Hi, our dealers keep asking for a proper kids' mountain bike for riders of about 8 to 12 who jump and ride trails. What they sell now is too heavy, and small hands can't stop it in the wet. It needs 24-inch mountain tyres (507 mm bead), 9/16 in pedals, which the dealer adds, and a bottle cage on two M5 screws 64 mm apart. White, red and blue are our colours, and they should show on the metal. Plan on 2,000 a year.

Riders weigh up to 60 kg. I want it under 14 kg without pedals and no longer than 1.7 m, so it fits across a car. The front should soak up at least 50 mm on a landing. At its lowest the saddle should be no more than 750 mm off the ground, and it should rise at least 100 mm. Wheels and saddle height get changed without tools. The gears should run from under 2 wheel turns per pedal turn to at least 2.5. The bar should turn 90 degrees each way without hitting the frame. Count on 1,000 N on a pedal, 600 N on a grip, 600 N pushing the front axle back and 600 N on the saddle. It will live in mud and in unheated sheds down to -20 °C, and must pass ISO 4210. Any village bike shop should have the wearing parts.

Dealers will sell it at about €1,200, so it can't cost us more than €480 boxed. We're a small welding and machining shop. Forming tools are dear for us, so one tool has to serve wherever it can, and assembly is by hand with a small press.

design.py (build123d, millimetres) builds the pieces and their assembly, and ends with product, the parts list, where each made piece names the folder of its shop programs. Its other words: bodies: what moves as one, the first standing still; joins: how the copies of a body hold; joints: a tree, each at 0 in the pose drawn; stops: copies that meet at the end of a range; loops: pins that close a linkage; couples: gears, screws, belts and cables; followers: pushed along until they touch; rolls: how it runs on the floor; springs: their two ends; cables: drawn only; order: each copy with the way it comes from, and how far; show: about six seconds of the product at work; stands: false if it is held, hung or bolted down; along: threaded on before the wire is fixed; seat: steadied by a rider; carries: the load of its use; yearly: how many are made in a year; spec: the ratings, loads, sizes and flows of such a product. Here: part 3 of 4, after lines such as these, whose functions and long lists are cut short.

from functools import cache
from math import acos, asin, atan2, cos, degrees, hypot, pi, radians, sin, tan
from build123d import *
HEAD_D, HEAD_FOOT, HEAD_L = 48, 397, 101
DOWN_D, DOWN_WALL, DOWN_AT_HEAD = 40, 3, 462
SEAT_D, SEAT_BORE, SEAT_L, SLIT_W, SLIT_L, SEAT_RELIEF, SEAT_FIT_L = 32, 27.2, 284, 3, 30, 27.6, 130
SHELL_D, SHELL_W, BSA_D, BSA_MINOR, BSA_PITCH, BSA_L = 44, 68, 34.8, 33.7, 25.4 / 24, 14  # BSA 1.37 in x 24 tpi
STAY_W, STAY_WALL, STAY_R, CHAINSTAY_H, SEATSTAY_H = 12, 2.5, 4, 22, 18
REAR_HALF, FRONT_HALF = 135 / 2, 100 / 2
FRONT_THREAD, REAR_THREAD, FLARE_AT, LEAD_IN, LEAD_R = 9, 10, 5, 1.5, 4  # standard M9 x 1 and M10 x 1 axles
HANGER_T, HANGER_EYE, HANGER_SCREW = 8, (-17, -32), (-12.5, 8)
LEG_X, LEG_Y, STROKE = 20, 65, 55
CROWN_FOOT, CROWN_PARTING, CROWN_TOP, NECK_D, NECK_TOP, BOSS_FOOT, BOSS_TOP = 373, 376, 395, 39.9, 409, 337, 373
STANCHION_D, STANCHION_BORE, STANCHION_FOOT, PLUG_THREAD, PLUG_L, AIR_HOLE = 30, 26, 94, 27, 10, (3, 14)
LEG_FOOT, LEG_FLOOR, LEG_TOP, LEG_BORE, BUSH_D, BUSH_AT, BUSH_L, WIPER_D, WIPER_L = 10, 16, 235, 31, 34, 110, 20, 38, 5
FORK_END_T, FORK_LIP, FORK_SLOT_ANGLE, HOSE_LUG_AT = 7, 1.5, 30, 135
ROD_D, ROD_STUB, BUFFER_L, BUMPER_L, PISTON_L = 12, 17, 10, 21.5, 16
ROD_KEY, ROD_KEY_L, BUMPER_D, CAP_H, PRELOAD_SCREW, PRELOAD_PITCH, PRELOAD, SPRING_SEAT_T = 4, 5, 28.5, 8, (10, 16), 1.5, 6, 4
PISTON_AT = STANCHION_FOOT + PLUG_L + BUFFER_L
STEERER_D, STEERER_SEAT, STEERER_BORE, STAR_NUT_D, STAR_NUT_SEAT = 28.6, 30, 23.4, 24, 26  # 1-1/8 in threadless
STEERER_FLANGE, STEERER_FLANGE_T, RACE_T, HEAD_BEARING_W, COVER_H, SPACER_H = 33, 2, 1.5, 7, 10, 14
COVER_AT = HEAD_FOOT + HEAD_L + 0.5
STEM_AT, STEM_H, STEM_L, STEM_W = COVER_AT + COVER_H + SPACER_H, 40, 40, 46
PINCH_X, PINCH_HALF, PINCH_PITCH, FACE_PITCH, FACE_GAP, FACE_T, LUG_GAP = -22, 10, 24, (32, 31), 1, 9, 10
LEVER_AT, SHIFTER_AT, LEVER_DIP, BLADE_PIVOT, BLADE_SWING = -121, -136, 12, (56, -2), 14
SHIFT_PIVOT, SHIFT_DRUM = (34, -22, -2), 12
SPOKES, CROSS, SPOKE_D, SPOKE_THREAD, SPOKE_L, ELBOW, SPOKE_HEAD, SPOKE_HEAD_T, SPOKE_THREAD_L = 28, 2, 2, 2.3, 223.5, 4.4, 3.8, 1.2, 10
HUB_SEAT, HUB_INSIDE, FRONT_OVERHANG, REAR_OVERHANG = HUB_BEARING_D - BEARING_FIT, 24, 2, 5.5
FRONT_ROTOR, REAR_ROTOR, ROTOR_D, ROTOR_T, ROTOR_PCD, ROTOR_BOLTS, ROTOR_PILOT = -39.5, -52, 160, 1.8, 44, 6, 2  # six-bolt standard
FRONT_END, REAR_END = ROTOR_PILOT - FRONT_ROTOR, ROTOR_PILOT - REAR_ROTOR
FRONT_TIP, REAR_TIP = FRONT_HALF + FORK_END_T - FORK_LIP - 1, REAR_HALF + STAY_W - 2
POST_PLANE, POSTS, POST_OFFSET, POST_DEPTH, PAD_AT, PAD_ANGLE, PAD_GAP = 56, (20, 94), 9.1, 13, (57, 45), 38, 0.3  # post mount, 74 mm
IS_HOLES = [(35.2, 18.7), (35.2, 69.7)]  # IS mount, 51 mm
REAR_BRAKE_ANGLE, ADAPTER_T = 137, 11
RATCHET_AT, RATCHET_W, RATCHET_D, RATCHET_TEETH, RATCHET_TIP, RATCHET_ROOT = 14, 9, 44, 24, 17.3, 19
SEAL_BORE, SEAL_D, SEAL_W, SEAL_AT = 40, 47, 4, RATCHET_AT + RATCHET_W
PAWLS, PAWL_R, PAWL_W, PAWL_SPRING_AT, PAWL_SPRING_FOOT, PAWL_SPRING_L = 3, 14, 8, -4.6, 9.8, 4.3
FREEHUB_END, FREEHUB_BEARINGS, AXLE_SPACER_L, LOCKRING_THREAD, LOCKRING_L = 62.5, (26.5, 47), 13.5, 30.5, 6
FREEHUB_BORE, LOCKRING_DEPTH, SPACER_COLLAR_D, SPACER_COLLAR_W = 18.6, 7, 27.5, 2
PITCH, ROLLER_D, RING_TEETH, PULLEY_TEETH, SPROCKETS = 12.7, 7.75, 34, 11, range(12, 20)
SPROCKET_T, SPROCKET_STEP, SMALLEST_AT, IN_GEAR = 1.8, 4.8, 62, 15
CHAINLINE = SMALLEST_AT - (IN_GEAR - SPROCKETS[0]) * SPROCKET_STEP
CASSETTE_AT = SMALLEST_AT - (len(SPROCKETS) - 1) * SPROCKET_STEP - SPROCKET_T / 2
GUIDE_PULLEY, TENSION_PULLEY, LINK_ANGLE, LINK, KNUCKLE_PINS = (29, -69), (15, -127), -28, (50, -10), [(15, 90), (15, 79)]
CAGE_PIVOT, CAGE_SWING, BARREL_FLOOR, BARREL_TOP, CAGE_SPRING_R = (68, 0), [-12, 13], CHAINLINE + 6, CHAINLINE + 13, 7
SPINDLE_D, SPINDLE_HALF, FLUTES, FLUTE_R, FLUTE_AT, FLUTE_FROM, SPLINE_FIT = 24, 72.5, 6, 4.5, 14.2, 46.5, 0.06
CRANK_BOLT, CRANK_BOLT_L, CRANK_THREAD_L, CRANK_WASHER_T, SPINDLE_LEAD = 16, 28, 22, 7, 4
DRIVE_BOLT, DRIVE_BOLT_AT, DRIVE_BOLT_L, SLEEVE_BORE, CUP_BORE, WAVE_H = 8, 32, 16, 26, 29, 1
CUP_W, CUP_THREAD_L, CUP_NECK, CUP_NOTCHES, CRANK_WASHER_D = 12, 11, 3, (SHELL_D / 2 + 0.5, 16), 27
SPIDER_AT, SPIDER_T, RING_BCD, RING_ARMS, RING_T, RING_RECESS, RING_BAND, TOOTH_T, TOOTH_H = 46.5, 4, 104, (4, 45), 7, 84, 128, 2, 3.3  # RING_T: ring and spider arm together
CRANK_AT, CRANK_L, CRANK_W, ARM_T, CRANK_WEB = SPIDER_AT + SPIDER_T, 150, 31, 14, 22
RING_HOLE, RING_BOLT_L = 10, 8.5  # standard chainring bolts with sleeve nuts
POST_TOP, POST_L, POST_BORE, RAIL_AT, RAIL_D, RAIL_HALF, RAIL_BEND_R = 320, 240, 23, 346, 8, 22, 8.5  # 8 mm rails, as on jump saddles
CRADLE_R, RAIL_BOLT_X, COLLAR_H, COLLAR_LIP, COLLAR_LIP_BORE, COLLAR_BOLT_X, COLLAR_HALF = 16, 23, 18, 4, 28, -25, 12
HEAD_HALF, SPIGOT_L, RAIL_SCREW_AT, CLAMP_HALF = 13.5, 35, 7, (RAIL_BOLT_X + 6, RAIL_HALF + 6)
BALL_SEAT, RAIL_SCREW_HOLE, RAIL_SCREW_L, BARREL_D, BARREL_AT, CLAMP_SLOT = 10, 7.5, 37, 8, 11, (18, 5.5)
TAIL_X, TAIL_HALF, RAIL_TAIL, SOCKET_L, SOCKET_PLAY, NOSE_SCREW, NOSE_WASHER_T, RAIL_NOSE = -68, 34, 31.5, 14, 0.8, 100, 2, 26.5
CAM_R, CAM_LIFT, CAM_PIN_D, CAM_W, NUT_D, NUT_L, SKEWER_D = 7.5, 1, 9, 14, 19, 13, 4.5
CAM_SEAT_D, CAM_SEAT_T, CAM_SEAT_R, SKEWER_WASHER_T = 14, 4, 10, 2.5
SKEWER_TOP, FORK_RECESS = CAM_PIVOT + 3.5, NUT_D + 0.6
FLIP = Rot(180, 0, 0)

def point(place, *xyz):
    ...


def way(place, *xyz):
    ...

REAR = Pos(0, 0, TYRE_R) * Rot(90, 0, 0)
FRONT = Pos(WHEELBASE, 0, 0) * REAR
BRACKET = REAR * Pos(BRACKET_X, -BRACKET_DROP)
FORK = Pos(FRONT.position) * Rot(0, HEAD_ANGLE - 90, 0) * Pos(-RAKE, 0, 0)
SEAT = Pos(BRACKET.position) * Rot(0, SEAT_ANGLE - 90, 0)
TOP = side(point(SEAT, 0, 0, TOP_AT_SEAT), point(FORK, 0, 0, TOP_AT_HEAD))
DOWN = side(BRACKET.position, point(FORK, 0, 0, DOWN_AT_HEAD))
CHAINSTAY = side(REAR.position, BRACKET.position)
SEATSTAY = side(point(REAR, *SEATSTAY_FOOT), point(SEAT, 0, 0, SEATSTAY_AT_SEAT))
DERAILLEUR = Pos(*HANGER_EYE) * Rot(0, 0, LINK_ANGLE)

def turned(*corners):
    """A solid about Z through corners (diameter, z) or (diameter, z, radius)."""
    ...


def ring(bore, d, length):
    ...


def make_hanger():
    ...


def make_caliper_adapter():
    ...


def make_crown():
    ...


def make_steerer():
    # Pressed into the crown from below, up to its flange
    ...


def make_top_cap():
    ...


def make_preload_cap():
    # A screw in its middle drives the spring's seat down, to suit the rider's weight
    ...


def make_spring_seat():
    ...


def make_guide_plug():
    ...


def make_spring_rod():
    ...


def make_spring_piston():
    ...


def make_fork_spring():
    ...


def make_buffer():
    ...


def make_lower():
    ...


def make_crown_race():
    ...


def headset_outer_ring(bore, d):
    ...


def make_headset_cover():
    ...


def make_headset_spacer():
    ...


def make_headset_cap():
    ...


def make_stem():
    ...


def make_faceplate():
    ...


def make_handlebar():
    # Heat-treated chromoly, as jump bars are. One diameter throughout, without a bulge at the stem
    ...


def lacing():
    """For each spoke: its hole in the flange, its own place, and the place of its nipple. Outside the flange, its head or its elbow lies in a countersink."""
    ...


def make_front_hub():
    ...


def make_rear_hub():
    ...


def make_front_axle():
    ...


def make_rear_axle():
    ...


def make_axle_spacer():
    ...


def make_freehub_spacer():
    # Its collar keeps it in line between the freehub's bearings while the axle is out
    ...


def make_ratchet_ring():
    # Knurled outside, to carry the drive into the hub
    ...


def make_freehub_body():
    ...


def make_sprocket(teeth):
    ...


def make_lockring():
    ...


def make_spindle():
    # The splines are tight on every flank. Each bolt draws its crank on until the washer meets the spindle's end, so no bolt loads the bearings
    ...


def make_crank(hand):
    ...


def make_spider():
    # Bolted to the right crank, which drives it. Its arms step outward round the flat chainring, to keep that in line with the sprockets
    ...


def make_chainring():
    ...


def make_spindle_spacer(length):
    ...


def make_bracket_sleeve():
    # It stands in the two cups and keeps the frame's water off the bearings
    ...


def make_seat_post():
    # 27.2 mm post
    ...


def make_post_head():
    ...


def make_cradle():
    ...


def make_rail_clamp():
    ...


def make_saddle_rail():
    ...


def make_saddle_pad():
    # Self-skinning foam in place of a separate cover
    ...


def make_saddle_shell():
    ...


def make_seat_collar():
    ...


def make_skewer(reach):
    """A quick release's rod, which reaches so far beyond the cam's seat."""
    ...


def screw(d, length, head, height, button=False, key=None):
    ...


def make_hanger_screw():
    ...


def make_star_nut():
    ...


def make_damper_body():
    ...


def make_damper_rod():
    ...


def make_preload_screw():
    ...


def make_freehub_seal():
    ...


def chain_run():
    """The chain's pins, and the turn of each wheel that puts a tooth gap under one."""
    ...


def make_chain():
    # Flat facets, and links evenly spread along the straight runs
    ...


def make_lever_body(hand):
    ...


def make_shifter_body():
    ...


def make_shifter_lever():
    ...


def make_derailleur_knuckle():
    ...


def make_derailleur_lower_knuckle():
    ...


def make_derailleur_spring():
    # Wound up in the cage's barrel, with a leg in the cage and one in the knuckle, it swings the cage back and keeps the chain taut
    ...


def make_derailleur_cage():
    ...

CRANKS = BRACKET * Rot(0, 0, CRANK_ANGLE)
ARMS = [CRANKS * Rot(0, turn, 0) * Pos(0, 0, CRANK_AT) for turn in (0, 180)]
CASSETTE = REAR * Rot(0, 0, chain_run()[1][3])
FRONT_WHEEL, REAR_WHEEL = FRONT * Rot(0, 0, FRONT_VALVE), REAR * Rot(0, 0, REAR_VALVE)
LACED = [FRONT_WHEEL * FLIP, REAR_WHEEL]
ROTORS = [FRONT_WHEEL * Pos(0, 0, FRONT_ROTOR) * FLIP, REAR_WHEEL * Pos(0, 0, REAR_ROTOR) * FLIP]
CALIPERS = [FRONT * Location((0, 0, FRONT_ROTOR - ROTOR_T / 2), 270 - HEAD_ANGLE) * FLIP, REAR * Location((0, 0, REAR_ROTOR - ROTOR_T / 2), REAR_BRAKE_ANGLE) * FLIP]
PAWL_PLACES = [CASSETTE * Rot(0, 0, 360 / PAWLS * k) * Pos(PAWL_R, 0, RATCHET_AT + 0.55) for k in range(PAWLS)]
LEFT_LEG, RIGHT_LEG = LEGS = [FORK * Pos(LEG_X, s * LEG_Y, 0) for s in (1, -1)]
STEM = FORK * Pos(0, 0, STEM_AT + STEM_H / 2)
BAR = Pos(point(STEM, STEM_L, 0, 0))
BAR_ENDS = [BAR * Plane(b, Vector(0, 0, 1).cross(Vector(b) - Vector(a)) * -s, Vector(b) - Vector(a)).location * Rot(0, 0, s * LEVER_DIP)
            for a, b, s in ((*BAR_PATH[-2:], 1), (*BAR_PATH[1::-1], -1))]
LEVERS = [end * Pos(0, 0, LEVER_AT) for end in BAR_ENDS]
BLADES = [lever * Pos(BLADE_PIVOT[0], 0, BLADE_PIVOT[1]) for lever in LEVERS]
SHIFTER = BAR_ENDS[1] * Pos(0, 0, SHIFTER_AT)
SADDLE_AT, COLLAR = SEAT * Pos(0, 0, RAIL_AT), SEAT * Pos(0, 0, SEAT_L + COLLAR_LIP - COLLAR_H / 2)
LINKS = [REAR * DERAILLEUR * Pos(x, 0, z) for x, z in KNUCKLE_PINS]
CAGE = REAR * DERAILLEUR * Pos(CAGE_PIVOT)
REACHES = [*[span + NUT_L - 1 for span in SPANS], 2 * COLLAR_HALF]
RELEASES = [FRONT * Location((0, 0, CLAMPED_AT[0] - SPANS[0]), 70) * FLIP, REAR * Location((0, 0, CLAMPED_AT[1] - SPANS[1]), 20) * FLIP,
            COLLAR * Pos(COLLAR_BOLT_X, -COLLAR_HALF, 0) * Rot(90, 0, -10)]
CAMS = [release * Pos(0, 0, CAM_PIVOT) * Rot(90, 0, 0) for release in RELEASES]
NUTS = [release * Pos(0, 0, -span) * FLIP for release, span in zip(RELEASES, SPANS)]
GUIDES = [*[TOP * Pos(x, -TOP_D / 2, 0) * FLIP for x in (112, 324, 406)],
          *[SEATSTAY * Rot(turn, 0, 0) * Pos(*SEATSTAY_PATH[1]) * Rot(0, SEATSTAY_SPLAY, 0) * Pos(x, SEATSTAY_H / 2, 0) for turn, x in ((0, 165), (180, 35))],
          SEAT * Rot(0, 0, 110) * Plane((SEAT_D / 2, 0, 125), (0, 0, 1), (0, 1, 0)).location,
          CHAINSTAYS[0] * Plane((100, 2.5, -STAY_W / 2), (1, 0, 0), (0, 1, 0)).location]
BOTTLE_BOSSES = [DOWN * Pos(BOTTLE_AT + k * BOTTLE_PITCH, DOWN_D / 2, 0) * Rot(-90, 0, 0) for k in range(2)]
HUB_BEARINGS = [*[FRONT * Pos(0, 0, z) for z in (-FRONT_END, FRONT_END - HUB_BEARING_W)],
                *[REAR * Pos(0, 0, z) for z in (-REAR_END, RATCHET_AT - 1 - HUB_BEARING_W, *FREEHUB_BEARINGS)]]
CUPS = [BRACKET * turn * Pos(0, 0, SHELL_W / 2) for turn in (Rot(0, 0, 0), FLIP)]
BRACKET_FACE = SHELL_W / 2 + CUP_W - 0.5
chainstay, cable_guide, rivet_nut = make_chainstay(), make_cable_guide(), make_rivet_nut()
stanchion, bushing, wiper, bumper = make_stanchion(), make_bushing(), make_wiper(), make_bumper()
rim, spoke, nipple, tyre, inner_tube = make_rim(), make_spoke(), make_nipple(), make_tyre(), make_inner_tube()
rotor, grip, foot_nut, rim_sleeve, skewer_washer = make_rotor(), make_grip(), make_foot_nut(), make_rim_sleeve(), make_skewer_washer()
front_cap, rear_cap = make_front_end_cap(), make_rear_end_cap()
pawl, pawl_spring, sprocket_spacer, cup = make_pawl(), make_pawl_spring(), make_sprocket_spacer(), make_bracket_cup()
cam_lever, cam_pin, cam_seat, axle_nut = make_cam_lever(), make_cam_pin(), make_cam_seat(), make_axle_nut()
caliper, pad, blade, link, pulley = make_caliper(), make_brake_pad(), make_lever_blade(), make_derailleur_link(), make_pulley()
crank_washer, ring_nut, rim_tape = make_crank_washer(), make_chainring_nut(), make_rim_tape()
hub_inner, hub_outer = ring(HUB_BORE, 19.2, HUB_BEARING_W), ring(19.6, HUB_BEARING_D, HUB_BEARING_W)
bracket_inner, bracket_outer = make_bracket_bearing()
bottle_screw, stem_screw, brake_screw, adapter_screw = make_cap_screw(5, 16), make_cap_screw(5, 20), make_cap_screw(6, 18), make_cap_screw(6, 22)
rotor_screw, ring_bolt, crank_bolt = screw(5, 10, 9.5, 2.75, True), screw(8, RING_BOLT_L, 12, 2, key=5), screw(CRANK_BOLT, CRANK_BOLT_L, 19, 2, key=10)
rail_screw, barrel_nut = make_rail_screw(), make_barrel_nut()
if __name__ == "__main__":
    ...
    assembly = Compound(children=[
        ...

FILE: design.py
        *[at * cable_guide for at in GUIDES],  # Cable guide
        *[at * rivet_nut for at in BOTTLE_BOSSES],  # Rivet nut
        *[at * Pos(0, 0, 1) * bottle_screw for at in BOTTLE_BOSSES],  # Bottle screw
        REAR * Pos(0, 0, REAR_HALF) * make_hanger(),  # Hanger-1
        REAR * Pos(*HANGER_SCREW, REAR_HALF) * FLIP * make_hanger_screw(),  # Hanger screw-1

        CALIPERS[1] * Pos(0, 0, POST_OFFSET) * make_caliper_adapter(),  # Caliper adapter-1
        *[CALIPERS[1] * Pos(*at, POST_OFFSET + ADAPTER_T / 2 + STAY_W) * adapter_screw for at in IS_HOLES],  # Adapter screw

        FORK * make_crown(),  # Crown-1
        FORK * Pos(0, 0, CROWN_FOOT) * make_steerer(),  # Steerer-1
        *[leg * Pos(0, 0, STANCHION_FOOT) * stanchion for leg in LEGS],  # Stanchion
        RIGHT_LEG * Pos(0, 0, BOSS_TOP) * make_top_cap(),  # Top cap-1
        LEFT_LEG * Pos(0, 0, BOSS_TOP) * make_preload_cap(),  # Preload cap-1
        LEFT_LEG * Pos(0, 0, BOSS_TOP - PLUG_L + PRELOAD_SCREW[1]) * make_preload_screw(),  # Preload screw-1
        LEFT_LEG * Pos(0, 0, BOSS_TOP - PLUG_L) * make_spring_seat(),  # Spring seat-1
        LEFT_LEG * Pos(0, 0, STANCHION_FOOT) * make_guide_plug(),  # Guide plug-1
        LEFT_LEG * Pos(0, 0, LEG_FLOOR) * make_spring_rod(),  # Spring rod-1
        LEFT_LEG * Pos(0, 0, PISTON_AT) * make_spring_piston(),  # Spring piston-1
        LEFT_LEG * Pos(0, 0, PISTON_AT - BUFFER_L) * make_buffer(),  # Buffer-1
        LEFT_LEG * Pos(0, 0, PISTON_AT + PISTON_L) * make_fork_spring(),  # Fork spring-1
        RIGHT_LEG * Pos(0, 0, STANCHION_FOOT) * make_damper_body(),  # Damper body-1
        RIGHT_LEG * Pos(0, 0, LEG_FLOOR) * make_damper_rod(),  # Damper rod-1
        FORK * Pos(LEG_X, 0, 0) * make_lower(),  # Lower-1
        *[leg * Pos(0, 0, z) * bushing for z in (BUSH_AT, LEG_TOP - WIPER_L - BUSH_L) for leg in LEGS],  # Bushing
        *[leg * Pos(0, 0, LEG_TOP - WIPER_L) * wiper for leg in LEGS],  # Wiper
        *[leg * Pos(0, 0, LEG_FLOOR) * bumper for leg in LEGS],  # Bumper
        *[leg * Pos(0, 0, LEG_FOOT) * FLIP * foot_nut for leg in LEGS],  # Foot nut

        FORK * Pos(0, 0, CROWN_TOP) * make_crown_race(),  # Crown race-1

        FORK * Pos(0, 0, CROWN_TOP + RACE_T) * turned((43, 0), (44.5, 0), (44.5, HEAD_BEARING_W), (40, HEAD_BEARING_W), (40, 1.5)),  # Lower headset inner ring-1
        FORK * Pos(0, 0, CROWN_TOP + RACE_T) * headset_outer_ring(44.9, 52),  # Lower headset outer ring-1
        FORK * Pos(0, 0, COVER_AT - HEAD_BEARING_W) * ring(STEERER_D, 33.5, HEAD_BEARING_W),  # Upper headset inner ring-1
        FORK * Pos(0, 0, COVER_AT) * FLIP * headset_outer_ring(33.9, 41),  # Upper headset outer ring-1
        FORK * Pos(0, 0, COVER_AT) * make_headset_cover(),  # Headset cover-1
        FORK * Pos(0, 0, COVER_AT + COVER_H) * make_headset_spacer(),  # Headset spacer-1
        STEM * Pos(0, 0, -4) * make_star_nut(),  # Star nut-1
        STEM * Pos(0, 0, STEM_H / 2) * make_headset_cap(),  # Headset cap-1
        STEM * Pos(0, 0, STEM_H / 2 + 0.5) * screw(6, 25, 10.5, 3.3, True),  # Headset screw-1
        STEM * make_stem(),  # Stem-1
        *[STEM * Pos(PINCH_X, PINCH_HALF, s * PINCH_PITCH / 2) * Rot(-90, 0, 0) * stem_screw for s in (-1, 1)],  # Pinch screw
        STEM * Pos(STEM_L, 0, 0) * Rot(90, 0, 0) * make_faceplate(),  # Faceplate-1
        *[STEM * Plane.YZ.offset(STEM_L + FACE_T).location * at * stem_screw for at in GridLocations(*FACE_PITCH, 2, 2)],  # Faceplate screw
        BAR * make_handlebar(),  # Handlebar-1
        *[end * grip for end in BAR_ENDS],  # Grip
        LEVERS[0] * make_lever_body(-1),  # Left lever body-1
        LEVERS[1] * make_lever_body(1),  # Right lever body-1
        *[at * blade for at in BLADES],  # Brake lever blade

        SHIFTER * make_shifter_body(),  # Shifter body-1
        SHIFTER * Pos(SHIFT_PIVOT) * make_shifter_lever(),  # Shifter lever-1

        *[wheel * rim for wheel in LACED],  # Rim
        *[wheel * rim_sleeve for wheel in LACED],  # Rim sleeve
        *[wheel * at * spoke for wheel in LACED for _, at, _ in lacing()],  # Spoke
        *[wheel * at * nipple for wheel in LACED for _, _, at in lacing()],  # Nipple
        *[wheel * rim_tape for wheel in LACED],  # Rim tape
        *[wheel * inner_tube for wheel in LACED],  # Inner tube
        *[wheel * tyre for wheel in LACED],  # Tyre
        FRONT_WHEEL * make_front_hub(),  # Front hub-1
        REAR_WHEEL * make_rear_hub(),  # Rear hub-1
        FRONT * make_front_axle(),  # Front axle-1
        REAR * make_rear_axle(),  # Rear axle-1
        *[at * hub_inner for at in HUB_BEARINGS],  # Hub bearing inner ring
        *[at * hub_outer for at in HUB_BEARINGS],  # Hub bearing outer ring
        *[FRONT * Rot(turn, 0, 0) * Pos(0, 0, FRONT_END) * front_cap for turn in (0, 180)],  # Front end cap
        *[REAR * Rot(turn, 0, 0) * Pos(0, 0, REAR_END) * rear_cap for turn in (0, 180)],  # Rear end cap
        REAR * Pos(0, 0, FREEHUB_BEARINGS[0] - AXLE_SPACER_L) * make_axle_spacer(),  # Axle spacer-1
        REAR * Pos(0, 0, FREEHUB_BEARINGS[1] - AXLE_SPACER_L) * make_freehub_spacer(),  # Freehub spacer-1
        *[at * rotor for at in ROTORS],  # Rotor
        *[at * Pos(0, 0, ROTOR_T) * hole * rotor_screw for at in ROTORS for hole in PolarLocations(ROTOR_PCD / 2, ROTOR_BOLTS)],  # Rotor screw
        *[at * caliper for at in CALIPERS],  # Caliper
        *[at * Location(PAD_AT, PAD_ANGLE) * Rot(turn, 0, 0) * pad for at in CALIPERS for turn in (0, 180)],  # Brake pad
        *[at * Pos(POST_PLANE + 8, y, POST_OFFSET) * Rot(0, 90, 0) * brake_screw for at in CALIPERS for y in POSTS],  # Caliper screw

        CASSETTE * Pos(0, 0, RATCHET_AT) * make_ratchet_ring(),  # Ratchet ring-1
        CASSETTE * Pos(0, 0, SEAL_AT) * make_freehub_seal(),  # Freehub seal-1
        CASSETTE * make_freehub_body(),  # Freehub body-1
        *[at * pawl for at in PAWL_PLACES],  # Pawl
        *[at * Pos(PAWL_SPRING_FOOT - PAWL_R, PAWL_SPRING_AT, PAWL_W / 2 - 0.15) * Rot(0, 90, 0) * pawl_spring for at in PAWL_PLACES],  # Pawl spring
        CASSETTE * Pos(0, 0, CASSETTE_AT) * make_sprocket(19),  # Sprocket 19T-1
        CASSETTE * Pos(0, 0, CASSETTE_AT + SPROCKET_STEP) * make_sprocket(18),  # Sprocket 18T-1
        CASSETTE * Pos(0, 0, CASSETTE_AT + 2 * SPROCKET_STEP) * make_sprocket(17),  # Sprocket 17T-1
        CASSETTE * Pos(0, 0, CASSETTE_AT + 3 * SPROCKET_STEP) * make_sprocket(16),  # Sprocket 16T-1
        CASSETTE * Pos(0, 0, CASSETTE_AT + 4 * SPROCKET_STEP) * make_sprocket(15),  # Sprocket 15T-1
        CASSETTE * Pos(0, 0, CASSETTE_AT + 5 * SPROCKET_STEP) * make_sprocket(14),  # Sprocket 14T-1
        CASSETTE * Pos(0, 0, CASSETTE_AT + 6 * SPROCKET_STEP) * make_sprocket(13),  # Sprocket 13T-1
        CASSETTE * Pos(0, 0, CASSETTE_AT + 7 * SPROCKET_STEP) * make_sprocket(12),  # Sprocket 12T-1
        *[CASSETTE * Pos(0, 0, CASSETTE_AT + SPROCKET_T + k * SPROCKET_STEP) * sprocket_spacer for k in range(7)],  # Sprocket spacer
        CASSETTE * Pos(0, 0, SMALLEST_AT + SPROCKET_T / 2) * make_lockring(),  # Lockring-1

        CUPS[0] * cup,  # Right bracket cup-1
        CUPS[1] * cup,  # Left bracket cup-1
        *[at * Pos(0, 0, CUP_W - 7.5) * bracket_inner for at in CUPS],  # Bracket bearing inner ring
        *[at * Pos(0, 0, CUP_W - 7.5) * bracket_outer for at in CUPS],  # Bracket bearing outer ring
        CRANKS * make_spindle(),  # Spindle-1
        BRACKET * make_bracket_sleeve(),  # Bracket sleeve-1
        CRANKS * Pos(0, 0, BRACKET_FACE) * make_spindle_spacer(SPIDER_AT - BRACKET_FACE),  # Right spindle spacer-1
        CRANKS * Pos(0, 0, -CRANK_AT) * make_spindle_spacer(CRANK_AT - BRACKET_FACE - WAVE_H),  # Left spindle spacer-1
        CRANKS * Pos(0, 0, -BRACKET_FACE - WAVE_H) * ring(SPINDLE_D + 0.3, 28.3, WAVE_H),  # Wave washer-1
        CRANKS * Pos(0, 0, SPIDER_AT) * make_spider(),  # Spider-1
        CRANKS * Pos(0, 0, SPIDER_AT) * make_chainring(),  # Chainring-1
        *[CRANKS * Pos(0, 0, SPIDER_AT + RING_T) * hole * ring_bolt for hole in PolarLocations(RING_BCD / 2, *RING_ARMS)],  # Chainring bolt
        *[CRANKS * Pos(0, 0, SPIDER_AT) * hole * ring_nut for hole in PolarLocations(RING_BCD / 2, *RING_ARMS)],  # Chainring nut
        ARMS[0] * make_crank(1),  # Right crank-1
        ARMS[1] * make_crank(-1),  # Left crank-1
        CRANKS * Pos(DRIVE_BOLT_AT, 0, SPIDER_AT) * FLIP * screw(DRIVE_BOLT, DRIVE_BOLT_L, 14, 4.4, True),  # Drive bolt-1
        *[at * Pos(0, 0, CRANK_WEB) * crank_washer for at in ARMS],  # Crank washer
        *[at * Pos(0, 0, CRANK_WEB + CRANK_WASHER_T) * crank_bolt for at in ARMS],  # Crank bolt
        REAR * Pos(0, 0, CHAINLINE) * make_chain(),  # Chain-1
        REAR * DERAILLEUR * make_derailleur_knuckle(),  # Derailleur knuckle-1
        REAR * Pos(*HANGER_EYE, REAR_HALF + HANGER_T + 16) * screw(10, HANGER_T + 16, 13.5, 3.5, key=5),  # Derailleur bolt-1
        *[at * link for at in LINKS],  # Derailleur link
        REAR * DERAILLEUR * make_derailleur_lower_knuckle(),  # Derailleur lower knuckle-1
        CAGE * make_derailleur_spring(),  # Derailleur spring-1
        REAR * make_derailleur_cage(),  # Derailleur cage-1
        *[REAR * Location((*at, CHAINLINE), turn) * pulley for at, turn in zip((TENSION_PULLEY, GUIDE_PULLEY), chain_run()[1][1:])],  # Derailleur pulley

        COLLAR * make_seat_collar(),  # Seat collar-1
        SEAT * Pos(0, 0, POST_TOP - POST_L) * make_seat_post(),  # Seat post-1
        SEAT * Pos(0, 0, POST_TOP) * make_post_head(),  # Post head-1
        SADDLE_AT * make_cradle(),  # Cradle-1
        SADDLE_AT * make_rail_clamp(),  # Rail clamp-1
        *[SEAT * Pos(x, 0, POST_TOP + RAIL_SCREW_AT) * FLIP * rail_screw for x in (-RAIL_BOLT_X, RAIL_BOLT_X)],  # Rail screw
        *[SADDLE_AT * Pos(x, 0, BARREL_AT) * barrel_nut for x in (-RAIL_BOLT_X, RAIL_BOLT_X)],  # Barrel nut
        SADDLE_AT * make_saddle_rail(),  # Saddle rail-1
        SADDLE_AT * make_saddle_shell(),  # Saddle shell-1
        SADDLE_AT * make_saddle_pad(),  # Saddle pad-1
        SADDLE_AT * Pos(NOSE_SCREW, 0, RAIL_NOSE - RAIL_D / 2 - NOSE_WASHER_T) * ring(4.3, 20, NOSE_WASHER_T),  # Saddle washer-1
        SADDLE_AT * Pos(NOSE_SCREW, 0, RAIL_NOSE - RAIL_D / 2 - NOSE_WASHER_T) * FLIP * screw(4.2, 13, 8, 3.1, True),  # Saddle screw-1
        RELEASES[0] * make_skewer(REACHES[0]),  # Front skewer-1
        RELEASES[1] * make_skewer(REACHES[1]),  # Rear skewer-1
        RELEASES[2] * make_skewer(REACHES[2]),  # Seat skewer-1
        *[at * cam_seat for at in RELEASES],  # Cam seat
        *[at * cam_pin for at in CAMS],  # Cam pin
        *[at * cam_lever for at in CAMS],  # Cam lever
        *[at * Pos(0, 0, -SKEWER_WASHER_T) * skewer_washer for at in RELEASES[:2]],  # Skewer washer
        *[at * axle_nut for at in NUTS],  # Axle nut
    ])


# ---------------------------------------------------------------- the product

WHITE, RED, BLUE, BLACK, STEEL = "#f4f4f0 paint", "#cc101c anodised", "#0f6cc0 anodised", "#161616 anodised", "stainless steel"
FLAKE = "#222222 zinc flake"
AL, HARD_AL, CRMO, STAINLESS, ACETAL = "aluminium 6061-T6", "aluminium 7075-T6", "alloy steel 42CrMo4", "stainless steel 304", "acetal (POM)"
FRAME = ["Head tube", "Top tube", "Down tube", "Gusset", "Seat tube", "Bracket shell", "Yoke", "Chainstay", "Right seatstay", "Left seatstay", "Right dropout",
         "Left dropout", "Cable guide"]
COGS = [f"Sprocket {teeth}T" for teeth in SPROCKETS[::-1]]
MADE = [  # 42CrMo4 is bought quenched and tempered unless it is hardened here, and 304 wire is hard drawn
    (AL, WHITE, FRAME),
    (AL, RED, ["Rim", "Front hub", "Rear hub", "Right crank", "Left crank"]),
    (HARD_AL, RED, ["Spider"]), (AL, BLUE, ["Axle nut"]),
    (AL, BLACK, ["Hanger", "Caliper adapter", "Crown", "Top cap", "Preload cap", "Headset cover", "Headset spacer", "Headset cap", "Stem", "Faceplate",
                 "Guide plug", "Seat post", "Cradle"]),
    (HARD_AL, BLACK, ["Steerer", "Crown race", "Stanchion", "Lockring", "Seat collar", "Post head", "Rail clamp", "Cam lever"]),
    (HARD_AL, "aluminium", ["Front axle", "Rear axle", "Spring rod", "Crank washer"]),
    (AL, "aluminium", ["Axle spacer", "Sprocket spacer", "Right bracket cup", "Left bracket cup", "Right spindle spacer", "Left spindle spacer", "Spring seat",
                       "Rim sleeve", "Freehub spacer"]),
    ("aluminium A356", "#2a2a2a paint", ["Lower"]),
    (CRMO, "blackened steel", ["Spindle", "Ratchet ring", "Freehub body"]), ("sintered steel", "steel", ["Pawl"]),
    (CRMO, "#161616 paint", ["Handlebar"]), (CRMO, "#161616 zinc", ["Saddle rail"]),
    ("steel C45", "#77736c nickel", COGS), ("steel C45", "zinc steel", ["Front end cap", "Rear end cap", "Skewer washer"]), ("brass C360", "brass", ["Cam seat"]),
    (CRMO, "zinc steel", ["Front skewer", "Rear skewer", "Seat skewer", "Cam pin"]),
    (STAINLESS, STEEL, ["Spoke", "Pawl spring"]), ("stainless steel 420", STEEL, ["Rotor"]),
    ("spring steel", "blackened steel", ["Fork spring"]),
    (ACETAL, "black plastic", ["Spring piston", "Bracket sleeve"]), ("PA6-GF30", "black plastic", ["Saddle shell"]),
    ("foam", "#222222 plastic", ["Saddle pad"]),
    ("rubber NBR", "black rubber", ["Bumper", "Buffer"]), ("rubber EPDM", "black rubber", ["Grip"]),
]


def thread(male, d, pitch, start, end, x=0, y=0):
    return {"male": male, "d": d, "pitch": pitch, "from": [x, y, start], "to": [x, y, end]}


def unit(name, material, finish, grams, *threads):
    return {"bought": name, "material": material, "finish": finish, "grams": grams, "threads": list(threads)}


def copies(name, count, first=1):
    return [f"{name}-{k}" for k in range(first, first + count)]


def one(*names):
    return [f"{name}-1" for name in names]


def put(names, place=Location(), toward=(0, 0, 1), travel=60):
    return {"put": [names] if isinstance(names, str) else names, "from": way(place, *toward), "travel": travel}


def hinge(name, on, place, about=(0, 0, 1), moves=None, **more):
    return {"name": name, "type": "hinge", "on": on, "moves": moves or name, "at": place.position, "axis": way(place, *about), **more}


def slide(name, on, place, span, moves=None, **more):
    return {**hinge(name, on, place, moves=moves), "type": "slide", "range": span, **more}


def line(d, *stations):
    return {"d": d, "finish": "black rubber", "through": [[body, point(place, *at), way(place, *heading)] for body, place, at, heading in stations]}


def hose(k, blade, *stations):
    """From the piston behind a lever's blade to those behind both pads."""
    x, y, outlet = *PAD_AT, (0.35, 0, -1)
    return line(5, (blade, LEVERS[k], (44, 0, -20), IN), ("steering", LEVERS[k], (52, 0, -62), outlet), *stations,
                *[(f"pad {2 * k + i}", CALIPERS[k], (x + 18, y + along, 8), BELOW) for i, along in ((1, 39), (2, 34))])


pieces = {name: {"folder": name.lower().replace(" ", "_"), "material": material, "finish": finish} for material, finish, names in MADE for name in names}
pieces["Spoke"]["flexible"] = True

for name, threads in {
    "Stanchion": [thread(False, PLUG_THREAD, 1, z, z + PLUG_L) for z in (0, BOSS_TOP - STANCHION_FOOT - PLUG_L)],
    "Preload cap": [thread(True, PLUG_THREAD, 1, -PLUG_L, -2), thread(False, PRELOAD_SCREW[0], PRELOAD_PITCH, -PLUG_L, CAP_H)],
    **{f"{name} axle": [thread(True, d, 1, s * (end + overhang + 2), s * tip) for s in (-1, 1)]
       for name, d, end, overhang, tip in (("Front", FRONT_THREAD, FRONT_END, FRONT_OVERHANG, FRONT_TIP), ("Rear", REAR_THREAD, REAR_END, REAR_OVERHANG, REAR_TIP))},
    "Front end cap": [thread(False, FRONT_THREAD, 1, FRONT_OVERHANG + 0.5, FRONT_HALF - FRONT_END - 0.5)],
    "Rear end cap": [thread(False, REAR_THREAD, 1, REAR_OVERHANG + 0.5, REAR_HALF - REAR_END - 0.5)],
    "Top cap": [thread(True, PLUG_THREAD, 1, -PLUG_L, -2)], "Guide plug": [thread(True, PLUG_THREAD, 1, 2, PLUG_L)],
    "Spring rod": [thread(True, 8, 1.25, -ROD_STUB, -2.5), thread(True, 8, 1.25, PISTON_AT - LEG_FLOOR + 2.5, PISTON_AT - LEG_FLOOR + PISTON_L - 1)],
    "Spring piston": [thread(False, 8, 1.25, 0, PISTON_L)],
    "Bracket shell": [thread(False, BSA_D, BSA_PITCH, s * SHELL_W / 2, s * (SHELL_W / 2 - BSA_L)) for s in (-1, 1)],
    "Right bracket cup": [thread(True, BSA_D, BSA_PITCH, -CUP_THREAD_L, -2)], "Left bracket cup": [thread(True, BSA_D, BSA_PITCH, -CUP_THREAD_L, -2)],
    "Freehub body": [thread(False, LOCKRING_THREAD, BSA_PITCH, FREEHUB_END - LOCKRING_DEPTH, FREEHUB_END)],
    "Lockring": [thread(True, LOCKRING_THREAD, BSA_PITCH, -LOCKRING_L, -2)],
    "Axle nut": [thread(False, 5, 0.8, 0, NUT_L)],
    "Seat collar": [{"male": False, "d": 5, "pitch": 0.8, "from": [COLLAR_BOLT_X, SLIT_W / 2, 0], "to": [COLLAR_BOLT_X, COLLAR_HALF, 0]}],
    "Cam pin": [{"male": False, "d": 5, "pitch": 0.8, "from": [0, -CAM_PIN_D / 2, 0], "to": [0, CAM_PIN_D / 2, 0]}],
    **{f"{name} skewer": [thread(True, 5, 0.8, -reach, NUT_L - reach), thread(True, 5, 0.8, SKEWER_TOP - 10, SKEWER_TOP)]
       for name, reach in zip(("Front", "Rear", "Seat"), REACHES)},
}.items():
    pieces[name]["threads"] = threads

# Threadlocker goes on every screw of brakes, stem, cranks and saddle, on the fork's plug and piston, on the hubs' end caps, and on the skewers in their cam pins, where they are also staked
pieces |= {name: {"bought": size} for name, size in {
    "Bottle screw": "ISO4762 M5x16", "Hanger screw": "ISO10642 M4x12", "Adapter screw": "ISO4762 M6x22", "Caliper screw": "ISO4762 M6x18",
    "Foot nut": "ISO7040 M8", "Pinch screw": "ISO4762 M5x20", "Faceplate screw": "ISO4762 M5x20", "Headset screw": "ISO7380 M6x25",
    "Rotor screw": "ISO7380 M5x10, thread lock patch DIN 267-28", "Saddle screw": "TAPPING 4.2x13", "Drive bolt": "ISO7380 M8x16",
    "Preload screw": "ISO4026 M10x16"}.items()}
for name in ("Bottle screw", "Hanger screw", "Adapter screw", "Caliper screw", "Foot nut", "Pinch screw", "Faceplate screw", "Headset screw", "Drive bolt", "Preload screw"):
    pieces[name] |= {"material": "steel", "finish": FLAKE}
pieces["Rotor screw"] |= {"material": STAINLESS, "finish": "#222222 stainless steel"}
pieces |= {f"Hub bearing {which} ring": {"bought": "BEARING 6902, 2RS", "material": "bearing steel 100Cr6", "finish": "steel"} for which in ("inner", "outer")}
for name, bearing in (("Lower headset", "headset ball bearing 40 x 52 x 7, 45 x 45 degrees"),
                      ("Upper headset", "headset ball bearing 41 x 7, 45 degrees, with split clip ring 28.6"),
                      ("Bracket bearing", "ball bearing 24 x 37 x 7")):
    pieces |= {f"{name} {which} ring": unit(bearing, "bearing steel 100Cr6", "steel", 12) for which in ("inner", "outer")}
pieces |= {
    "Rivet nut": unit("rivet nut M5", "aluminium", "aluminium", 1, thread(False, 5, 0.8, -11, -DOWN_WALL - 2)) | {"set": True},
    "Star nut": unit("star nut M6 for a 1-1/8 in steerer", "spring steel", "zinc steel", 9, thread(False, 6, 1, 0, 12)),
    "Wiper": unit("fork wiper seal 30 x 38", "rubber CR", "black rubber", 6),
    "Bushing": unit("steel-backed bushing 30 x 34 x 20, PTFE-lined", "steel", "steel", 30),
    "Freehub seal": unit("shaft seal G 40 x 47 x 4", "rubber NBR", "black rubber", 4),
    "Wave washer": unit("wave washer 24 x 28, 2 mm free, 100 N", "spring steel", "blackened steel", 1),
    "Damper body": unit("sealed damper cartridge, 60 mm stroke", "aluminium", BLACK, 110, thread(True, PLUG_THREAD, 1, 0, PLUG_L)),
    "Damper rod": unit("sealed damper cartridge, 60 mm stroke", "aluminium", "aluminium", 30, thread(True, 8, 1.25, -ROD_STUB, 0)),
    "Nipple": unit("spoke nipple 14G x 14", "aluminium", BLUE, 0.4, thread(False, SPOKE_THREAD, 0.45, -6, 2.4)),
    "Tyre": unit("tyre 54-507, small blocks", "rubber NR", "black rubber", 560),
    "Inner tube": unit("inner tube 24 x 2.1 with Schrader valve", "rubber NR", "black rubber", 150),
    "Chain": unit("roller chain 1/2 x 3/32 in, 98 links", "steel", "#77736c nickel", 270),
    "Chainring": unit("flat chainring 34T for 3/32 in chain, four holes on 104 mm", "aluminium", BLUE, 45),
    "Chainring bolt": unit("chainring bolt M8 x 0.75", "aluminium", "#123a7a anodised", 2, thread(True, 8, 0.75, -RING_BOLT_L, 0)),
    "Chainring nut": unit("chainring sleeve nut M8 x 0.75", "steel", FLAKE, 2, thread(False, 8, 0.75, RING_T - RING_BOLT_L, RING_T - 0.5)),
    "Rail screw": unit("saddle clamp screw M5 x 32, ball-seat head", "steel", FLAKE, 7, thread(True, 5, 0.8, -RAIL_SCREW_L, -12)),
    "Barrel nut": unit("barrel nut M5, 8 x 14", "steel", FLAKE, 4, thread(False, 5, 0.8, -BARREL_D / 2, BARREL_D / 2)),
    "Rim tape": unit("self-adhesive rim tape, 18 mm", "PVC", "black plastic", 18),
    "Crank bolt": unit("crank bolt M16 x 1", "steel", FLAKE, 20, thread(True, CRANK_BOLT, 1, -CRANK_BOLT_L, 0)),
    "Derailleur bolt": unit("derailleur bolt M10 x 1", "steel", STEEL, 12, thread(True, 10, 1, -HANGER_T - 16, -14)),
    "Saddle washer": unit("mudguard washer 4.3 x 20 x 2", "steel", FLAKE, 5),
    **{name: unit("hydraulic brake lever", "aluminium", BLACK, grams) for name, grams in (("Left lever body", 85), ("Right lever body", 85), ("Brake lever blade", 25))},
    **{name: unit("hydraulic disc caliper with pads", "aluminium", BLACK, grams) for name, grams in (("Caliper", 110), ("Brake pad", 10))},
    **{name: unit("indexed lever shifter, 8 speeds", "PA6-GF30", "black plastic", grams) for name, grams in (("Shifter body", 100), ("Shifter lever", 15))},
    **{f"Derailleur {name}": unit("short-cage rear derailleur, 8 speeds", "aluminium", BLACK, grams)
       for name, grams in (("knuckle", 50), ("link", 25), ("lower knuckle", 40), ("cage", 65), ("pulley", 8))},
    "Derailleur spring": unit("short-cage rear derailleur, 8 speeds", "spring steel", "steel", 4),
}

WELDS = [("Down tube-1", "Bracket shell-1"), ("Down tube-1", "Head tube-1"), ("Gusset-1", "Down tube-1"), ("Gusset-1", "Head tube-1"),
         ("Seat tube-1", "Bracket shell-1"), ("Seat tube-1", "Down tube-1"),
         ("Top tube-1", "Seat tube-1"), ("Top tube-1", "Head tube-1"), ("Top tube-1", "Down tube-1"), ("Yoke-1", "Bracket shell-1"), ("Chainstay-1", "Yoke-1"),
         ("Chainstay-2", "Yoke-1"),
         ("Chainstay-1", "Right dropout-1"), ("Chainstay-2", "Left dropout-1"), ("Right seatstay-1", "Right dropout-1"), ("Left seatstay-1", "Left dropout-1"),
         ("Right seatstay-1", "Seat tube-1"),
         ("Left seatstay-1", "Seat tube-1"),
         *zip(copies("Cable guide", len(GUIDES)), ["Top tube-1"] * 3 + one("Right seatstay", "Left seatstay", "Seat tube", "Chainstay"))]  # TIG
PRESSED = [*[(name, "Crown-1") for name in one("Steerer", "Crown race") + copies("Stanchion", 2)], ("Star nut-1", "Steerer-1"), ("Ratchet ring-1", "Rear hub-1"),
           *[(name, "Lower-1") for name in copies("Bushing", 4) + copies("Wiper", 2)], ("Grip-1", "Handlebar-1"), ("Grip-2", "Handlebar-1"),
           *[(name, "Spindle-1") for name in one("Right crank", "Left crank", "Spider")], ("Freehub seal-1", "Rear hub-1"),
           ("Buffer-1", "Spring rod-1"), ("Bumper-1", "Spring rod-1"), ("Bumper-2", "Damper rod-1"),
           *zip(copies("Hub bearing outer ring", 6), ["Front hub-1"] * 2 + ["Rear hub-1"] * 2 + ["Freehub body-1"] * 2),
           *zip(copies("Bracket bearing outer ring", 2), one("Right bracket cup", "Left bracket cup"))]
LEVER_BODIES = one("Left lever body", "Right lever body")
# The slits in the clamps of the bought levers and shifter are not drawn
CLAMPED = [("Upper headset inner ring-1", "Steerer-1"), ("Stem-1", "Steerer-1"), ("Faceplate-1", "Handlebar-1"), ("Stem-1", "Handlebar-1"),
           ("Seat collar-1", "Seat tube-1"), *[(name, "Handlebar-1") for name in [*LEVER_BODIES, "Shifter body-1"]]]
LINK_LEAN = degrees(atan2(LINK[1], LINK[0]))
SHIFTS = [round(degrees(asin((LINK[1] + z - CHAINLINE) / hypot(*LINK))) - LINK_LEAN, 1) for z in (CASSETTE_AT + SPROCKET_T / 2, SMALLEST_AT)]
OUT, IN, AHEAD, BACK, ABOVE, BELOW = (0, 0, 1), (0, 0, -1), (1, 0, 0), (-1, 0, 0), (0, 1, 0), (0, -1, 0)


def bearing(name, k):
    return [f"{name} inner ring-{k}", f"{name} outer ring-{k}"]


def cam(k):
    return [f"Cam lever-{k + 1}", f"Cam seat-{k + 1}"]


def wheel(k):
    return ([f"{name}-{k + 1}" for name in ("Rim", "Rim sleeve", "Rim tape", "Tyre", "Inner tube", "Rotor")] + copies("Rotor screw", ROTOR_BOLTS, ROTOR_BOLTS * k + 1)
            + copies("Hub bearing outer ring", 2, 2 * k + 1) + copies("Spoke", SPOKES, SPOKES * k + 1) + copies("Nipple", SPOKES, SPOKES * k + 1))


def build_wheel(k, name):
    return [{"group": f"{name} rim", "steps": [put(f"Rim-{k + 1}"), {"put": [f"Rim sleeve-{k + 1}"], "along": f"Rim-{k + 1}"}]},
            put(f"{name} hub-1"), put(bearing("Hub bearing", 2 * k + 1), REAR, IN), put(f"{name} axle-1", REAR, OUT, 160),
            put(bearing("Hub bearing", 2 * k + 2), REAR, OUT, 90),
            *[put(f"Spoke-{SPOKES * k + i + 1}", LACED[k] * at, AHEAD, 20) for i, (_, at, _) in enumerate(lacing())], put(f"@{name} rim", REAR),
            *[put(f"Nipple-{SPOKES * k + i + 1}", LACED[k] * at, OUT, 35) for i, (_, _, at) in enumerate(lacing())],
            {"put": [f"Rim tape-{k + 1}"], "in_place": "wound"}, put(f"Inner tube-{k + 1}", REAR), put(f"Tyre-{k + 1}", REAR),
            put(f"Rotor-{k + 1}", REAR, IN), put(copies("Rotor screw", ROTOR_BOLTS, ROTOR_BOLTS * k + 1), REAR, IN)]


def release(k, name):
    return [{"group": f"{name} release", "steps": [put(f"Cam lever-{k + 1}"), put(f"Cam pin-{k + 1}", CAMS[k]), put(f"{name} skewer-1", RELEASES[k], IN),
                                                   *[put(f"{kind}-{k + 1}", RELEASES[k], IN, 200) for kind in ("Cam seat", "Skewer washer")[:2 if k < len(NUTS) else 1]]]},
            put(f"@{name} release", RELEASES[k], OUT, REACHES[k] + 10)]


def brake(k):
    return [put([f"Caliper-{k + 1}", *copies("Brake pad", 2, 2 * k + 1)], CALIPERS[k], AHEAD), put(copies("Caliper screw", 2, 2 * k + 1), CALIPERS[k], AHEAD, 30)]


ORDER = [
    put("Bracket shell-1"), put("Down tube-1", DOWN, AHEAD), put("Seat tube-1", SEAT), put("Top tube-1", TOP, (1, 1, 0)), put("Head tube-1", TOP, AHEAD),
    put("Gusset-1", DOWN, (-1, -0.2, 0)),
    put("Yoke-1", CHAINSTAY, BACK), put(copies("Chainstay", 2), CHAINSTAY, BACK), put(one("Right seatstay", "Left seatstay"), SEATSTAY, BACK),
    put(one("Right dropout", "Left dropout"), SEATSTAY, BACK),
    put(copies("Cable guide", 3), TOP, (-1, -0.3, 0), 20), put("Cable guide-4", SEATSTAY, ABOVE, 20), put("Cable guide-5", SEATSTAY, BELOW, 20),
    put("Cable guide-6", GUIDES[5], ABOVE, 20), put("Cable guide-7", GUIDES[6], ABOVE, 20),
    put(copies("Rivet nut", 2), DOWN, ABOVE, 20), put(copies("Bottle screw", 2), DOWN, ABOVE, 20), put("Hanger-1", REAR, IN, 20), put("Hanger screw-1", REAR, IN, 20),
    put("Caliper adapter-1", REAR, OUT, 20), put(copies("Adapter screw", 2), REAR, IN),
    put("Right bracket cup-1", REAR), put("Bracket sleeve-1", REAR, IN, 100), put("Left bracket cup-1", REAR, IN), put(bearing("Bracket bearing", 1), REAR),
    put(bearing("Bracket bearing", 2), REAR, IN),

    {"group": "lower", "steps": [put("Lower-1"), put(copies("Bumper", 2), FORK, OUT, 240), *[put(copies("Bushing", 2, k), FORK, OUT, 140) for k in (1, 3)],
                                 put(copies("Wiper", 2), FORK)]},
    {"group": "spring rod", "steps": [put("Spring rod-1"), put("Spring piston-1", FORK), put("Buffer-1", FORK, IN, 130), put("Guide plug-1", FORK, IN, 130)]},
    {"group": "fork", "steps": [put("Crown-1"), put("Steerer-1", FORK, IN, 200), put(copies("Stanchion", 2), FORK, IN), put("Crown race-1", FORK, OUT, 180),
                                put("Star nut-1", FORK), put("@spring rod", FORK, IN),
                                put(one("Damper body", "Damper rod"), FORK, IN, 190), put("@lower", FORK, IN, 260), put("Fork spring-1", FORK, OUT, 260),
                                put("Spring seat-1", FORK), put(one("Top cap", "Preload cap"), FORK), put("Preload screw-1", FORK), put(copies("Foot nut", 2), FORK, IN)]},
    put(bearing("Lower headset", 1), FORK, IN), put(bearing("Upper headset", 1), FORK), put("@fork", FORK, IN, 180),
    *[put(name, FORK, OUT, 80) for name in one("Headset cover", "Headset spacer", "Stem", "Headset cap", "Headset screw")], put(copies("Pinch screw", 2), FORK, ABOVE),
    put("Handlebar-1", FORK, AHEAD), put("Faceplate-1", FORK, AHEAD), put(copies("Faceplate screw", 4), FORK, AHEAD),
    put(one("Shifter body", "Shifter lever"), SHIFTER, OUT, 220),
    *[put(names, end, OUT, 200) for k, end in enumerate(BAR_ENDS, 1) for names in ([LEVER_BODIES[k - 1], f"Brake lever blade-{k}"], f"Grip-{k}")],

    {"group": "front wheel", "steps": [*build_wheel(0, "Front"), put("Front end cap-1", REAR), put("Front end cap-2", REAR, IN)]},
    put("@front wheel", FORK * Rot(0, -FORK_SLOT_ANGLE, 0), IN, 400), *release(0, "Front"), put("Axle nut-1", NUTS[0]), *brake(0),
    {"group": "freehub", "steps": [put("Freehub body-1"), put(bearing("Hub bearing", 5), REAR), put("Freehub spacer-1", REAR), put(bearing("Hub bearing", 6), REAR),
                                   *[put(f"Pawl spring-{k}", at, AHEAD, 15) for k, at in enumerate(PAWL_PLACES, 1)], put(copies("Pawl", PAWLS), REAR, IN)]},
    {"group": "rear wheel", "steps": [*build_wheel(1, "Rear"), put("Ratchet ring-1", REAR), put("Freehub seal-1", REAR), put("Axle spacer-1", REAR),
                                      put("@freehub", REAR, OUT, 70), put("Rear end cap-1", REAR), put("Rear end cap-2", REAR, IN),
                                      *[put(name, REAR) for k, cog in enumerate(COGS, 1)
                                        for name in (f"{cog}-1", f"Sprocket spacer-{k}" if k < len(COGS) else "Lockring-1")]]},
    put("@rear wheel", REAR, BELOW, 400), *release(1, "Rear"), put("Axle nut-2", NUTS[1]), *brake(1),

    {"group": "right crank", "steps": [put("Spindle-1"), put("Spider-1", REAR), put("Chainring-1", REAR, IN, 130), put(copies("Chainring nut", 4), REAR, IN),
                                       put(copies("Chainring bolt", 4), REAR), *[put(name, REAR) for name in one("Right crank", "Crank washer", "Crank bolt")],
                                       put("Drive bolt-1", REAR, IN, 20), put("Right spindle spacer-1", REAR, IN, 130)]},
    put("@right crank", REAR, OUT, 140),
    *[put(name, REAR, IN) for name in (*one("Wave washer", "Left spindle spacer", "Left crank"), "Crank washer-2", "Crank bolt-2")],
    put([*one("Derailleur knuckle", "Derailleur lower knuckle", "Derailleur spring", "Derailleur cage"), *copies("Derailleur link", 2),
         *copies("Derailleur pulley", 2)], REAR, BELOW, 100),
    put("Derailleur bolt-1", REAR), {"put": ["Chain-1"], "in_place": "threaded"},

    put("Seat collar-1", SEAT), *release(2, "Seat"),
    {"group": "saddle", "steps": [put("Saddle shell-1"), put("Saddle pad-1", SEAT), put("Saddle rail-1", SEAT, IN), put("Saddle washer-1", SEAT, IN),
                                  put("Saddle screw-1", SEAT, IN)]},
    {"group": "seat", "steps": [put("Seat post-1"), put("Post head-1", SEAT), put("Cradle-1", SEAT), put("@saddle", SEAT),
                                {"put": ["Rail clamp-1"], "path": [way(SEAT, 0, 0, 2.6), way(SEAT, 0, -100, 0)]},
                                *[{"put": [f"Barrel nut-{k}"], "path": [way(SEAT, 0, 0, 4), way(SEAT, x, 0, 0), way(SEAT, 0, 0, -60)]} for k, x in ((1, -16), (2, 16))],
                                put(copies("Rail screw", 2), SEAT, IN, 45)]},
    put("@seat", SEAT, OUT, 200),
]

product = {
    "name": "24-inch youth hardtail bicycle", "yearly": 2000, "pieces": pieces,
    "bodies": {
        "frame": one("Seat tube"),
        "steering": [*one("Crown", "Steerer", "Guide plug", "Damper body", "Crown race", "Lower headset inner ring", "Upper headset inner ring",
                          "Headset cover", "Headset spacer", "Star nut", "Headset cap",
                          "Headset screw", "Stem", "Faceplate", "Handlebar", "Shifter body", "Fork spring", "Top cap", "Preload cap"),
                     *LEVER_BODIES, *copies("Faceplate screw", 4), *[name for kind in ("Stanchion", "Pinch screw", "Grip") for name in copies(kind, 2)]],
        "preload": one("Preload screw", "Spring seat"),
        "suspension": [*one("Lower", "Spring rod", "Spring piston", "Buffer", "Damper rod", "Front axle", "Caliper"), *copies("Bushing", 4),
                       *[name for kind in ("Wiper", "Bumper", "Foot nut", "Front end cap", "Hub bearing inner ring", "Caliper screw") for name in copies(kind, 2)]],
        "front wheel": ["Front hub-1", *wheel(0)], "rear wheel": ["Rear hub-1", "Ratchet ring-1", "Freehub seal-1", *wheel(1)],
        "cassette": [*one("Freehub body", "Lockring", *COGS), *copies("Sprocket spacer", 7), *copies("Hub bearing outer ring", 2, 5), *copies("Pawl spring", PAWLS)],
        **{f"pawl {k}": [f"Pawl-{k}"] for k in range(1, PAWLS + 1)},
        "cranks": [*one("Spindle", "Wave washer", "Drive bolt", "Right spindle spacer", "Left spindle spacer", "Spider", "Chainring", "Right crank", "Left crank"),
                   *copies("Crank washer", 2), *copies("Crank bolt", 2), *copies("Chainring bolt", 4), *copies("Chainring nut", 4),
                   *copies("Bracket bearing inner ring", 2)],
        # The two screws also tilt the cradle, 15 degrees down or 10 up, and lean in their seats to do so; this has no joint here
        "seat": [*one("Seat post", "Post head", "Cradle", "Rail clamp"), *copies("Rail screw", 2), *copies("Barrel nut", 2)],
        "saddle": one("Saddle rail", "Saddle shell", "Saddle pad", "Saddle washer", "Saddle screw"),
        "front brake": ["Brake lever blade-1"], "rear brake": ["Brake lever blade-2"], **{f"pad {k}": [f"Brake pad-{k}"] for k in range(1, 5)},
        "shifter": ["Shifter lever-1"], "outer link": ["Derailleur link-1"], "inner link": ["Derailleur link-2"],
        "knuckle": one("Derailleur lower knuckle", "Derailleur spring"), "cage": ["Derailleur cage-1", *copies("Derailleur pulley", 2)],
        "front skewer": one("Front skewer", "Cam pin", "Cam seat", "Skewer washer", "Axle nut"),
        "rear skewer": ["Rear skewer-1", "Cam pin-2", "Cam seat-2", "Skewer washer-2", "Axle nut-2"],
        "front release": ["Cam lever-1"], "rear release": ["Cam lever-2"], "seat release": ["Cam lever-3"],
    },

    "joins": [*[[*pair, "weld"] for pair in WELDS], *[[*pair, "press"] for pair in PRESSED], *[[*pair, "clamp"] for pair in CLAMPED],
              ["Post head-1", "Seat post-1", "glue"],
              *[[name, "Down tube-1", "crimp"] for name in copies("Rivet nut", 2)], *[[name, "Saddle shell-1", "glue"] for name in one("Saddle pad", "Saddle rail")],
              *[[f"{name}-{k}", f"Rim-{k}", "glue"] for name in ("Rim sleeve", "Rim tape") for k in (1, 2)]],
    "joints": [
        hinge("steering", "frame", FORK * Pos(0, 0, HEAD_FOOT), range=[-120, 120]),  # the crown swings clear under the down tube, until the hoses are taut
        slide("suspension", "steering", LEFT_LEG * Pos(0, 0, LEG_TOP), [0, STROKE]),
        {**hinge("preload", "steering", LEFT_LEG * Pos(0, 0, BOSS_TOP), IN), "type": "screw", "pitch": PRELOAD_PITCH, "range": [0, 360 * PRELOAD / PRELOAD_PITCH]},
        hinge("front wheel", "suspension", FRONT, IN), hinge("rear wheel", "frame", REAR, IN), hinge("cranks", "frame", BRACKET, IN),
        hinge("coast", "rear wheel", REAR, moves="cassette"),
        *[hinge(f"pawl {k}", "cassette", at, IN, range=[-3, 18]) for k, at in enumerate(PAWL_PLACES, 1)],
        slide("seat", "frame", COLLAR, [SEAT_L + COLLAR_LIP - POST_TOP, 100], comes_out=True, holds_by=["Seat tube-1", "Seat post-1"], after={"seat release": 150}),
        slide("saddle", "seat", SADDLE_AT * Rot(0, 90, 0), [-13, 31], holds_by=one("Rail clamp", "Saddle rail")),  # from bend to bend of the rail
        *[hinge(name, "steering", at, BELOW, range=[0, BLADE_SWING]) for name, at in zip(("front brake", "rear brake"), BLADES)],
        *[slide(f"pad {2 * k + i + 1}", on, CALIPERS[k] * Pos(PAD_AT) * Rot(turn, 0, 0), [0, PAD_GAP]) for k, on in enumerate(("suspension", "frame"))
          for i, turn in enumerate((180, 0))],
        # A detent inside the shifter holds its drum at each of the eight gears
        hinge("shifter", "steering", SHIFTER * Pos(SHIFT_PIVOT), BELOW, range=SHIFTS, holds_by=one("Shifter body", "Shifter lever")),
        hinge("outer link", "frame", LINKS[0], BELOW, range=SHIFTS), hinge("inner link", "frame", LINKS[1], BELOW),
        hinge("knuckle", "outer link", LINKS[0] * Pos(LINK[0], 0, LINK[1]), BELOW),
        hinge("cage", "knuckle", CAGE * Pos(0, 0, BARREL_TOP), range=CAGE_SWING, holds_by="load"),  # the chain's pull holds it against its spring
        *[hinge(f"{name} skewer", on, RELEASES[k], after={f"{name} release": 90}, holds_by=cam(k))
          for k, (name, on) in enumerate((("front", "suspension"), ("rear", "frame")))],
        # Opened, each release is set on its thread, by the nut or, at the seat, by turning the lever; the threads have no joints here
        *[hinge(f"{name} release", on, CAMS[k], range=[0, 180], holds_by=cam(k))
          for k, (name, on) in enumerate((("front", "front skewer"), ("rear", "rear skewer"), ("seat", "frame")))],
    ],

    "stops": [{"joint": "suspension", "at": 0, "between": ["Buffer-1", "Guide plug-1"]}, {"joint": "suspension", "at": STROKE, "between": ["Bumper-1", "Guide plug-1"]},
              *[{"joint": f"pad {k + 1}", "at": PAD_GAP, "between": [f"Brake pad-{k + 1}", f"Rotor-{k // 2 + 1}"]} for k in range(4)]],
    "loops": [{"between": ["inner link", "knuckle"], "at": point(LINKS[1], LINK[0], 0, LINK[1]), "axis": way(LINKS[1], *BELOW)}],
    "couples": [{"follows": "rear wheel", "drive": "cranks", "between": [f"Sprocket {IN_GEAR}T-1", "Chainring-1"], "belt": "Chain-1"},
                {"follows": "outer link", "drive": "shifter", "ratio": 1, "cable": True},
                *[{"follows": f"pad {k + 1}", "drive": ("front brake", "rear brake")[k // 2], "ratio": PAD_GAP / BLADE_SWING, "cable": True} for k in range(4)]],
    "followers": [{"joint": f"pawl {k}", "between": [f"Pawl-{k}", "Ratchet ring-1"], "toward": -1} for k in range(1, PAWLS + 1)],
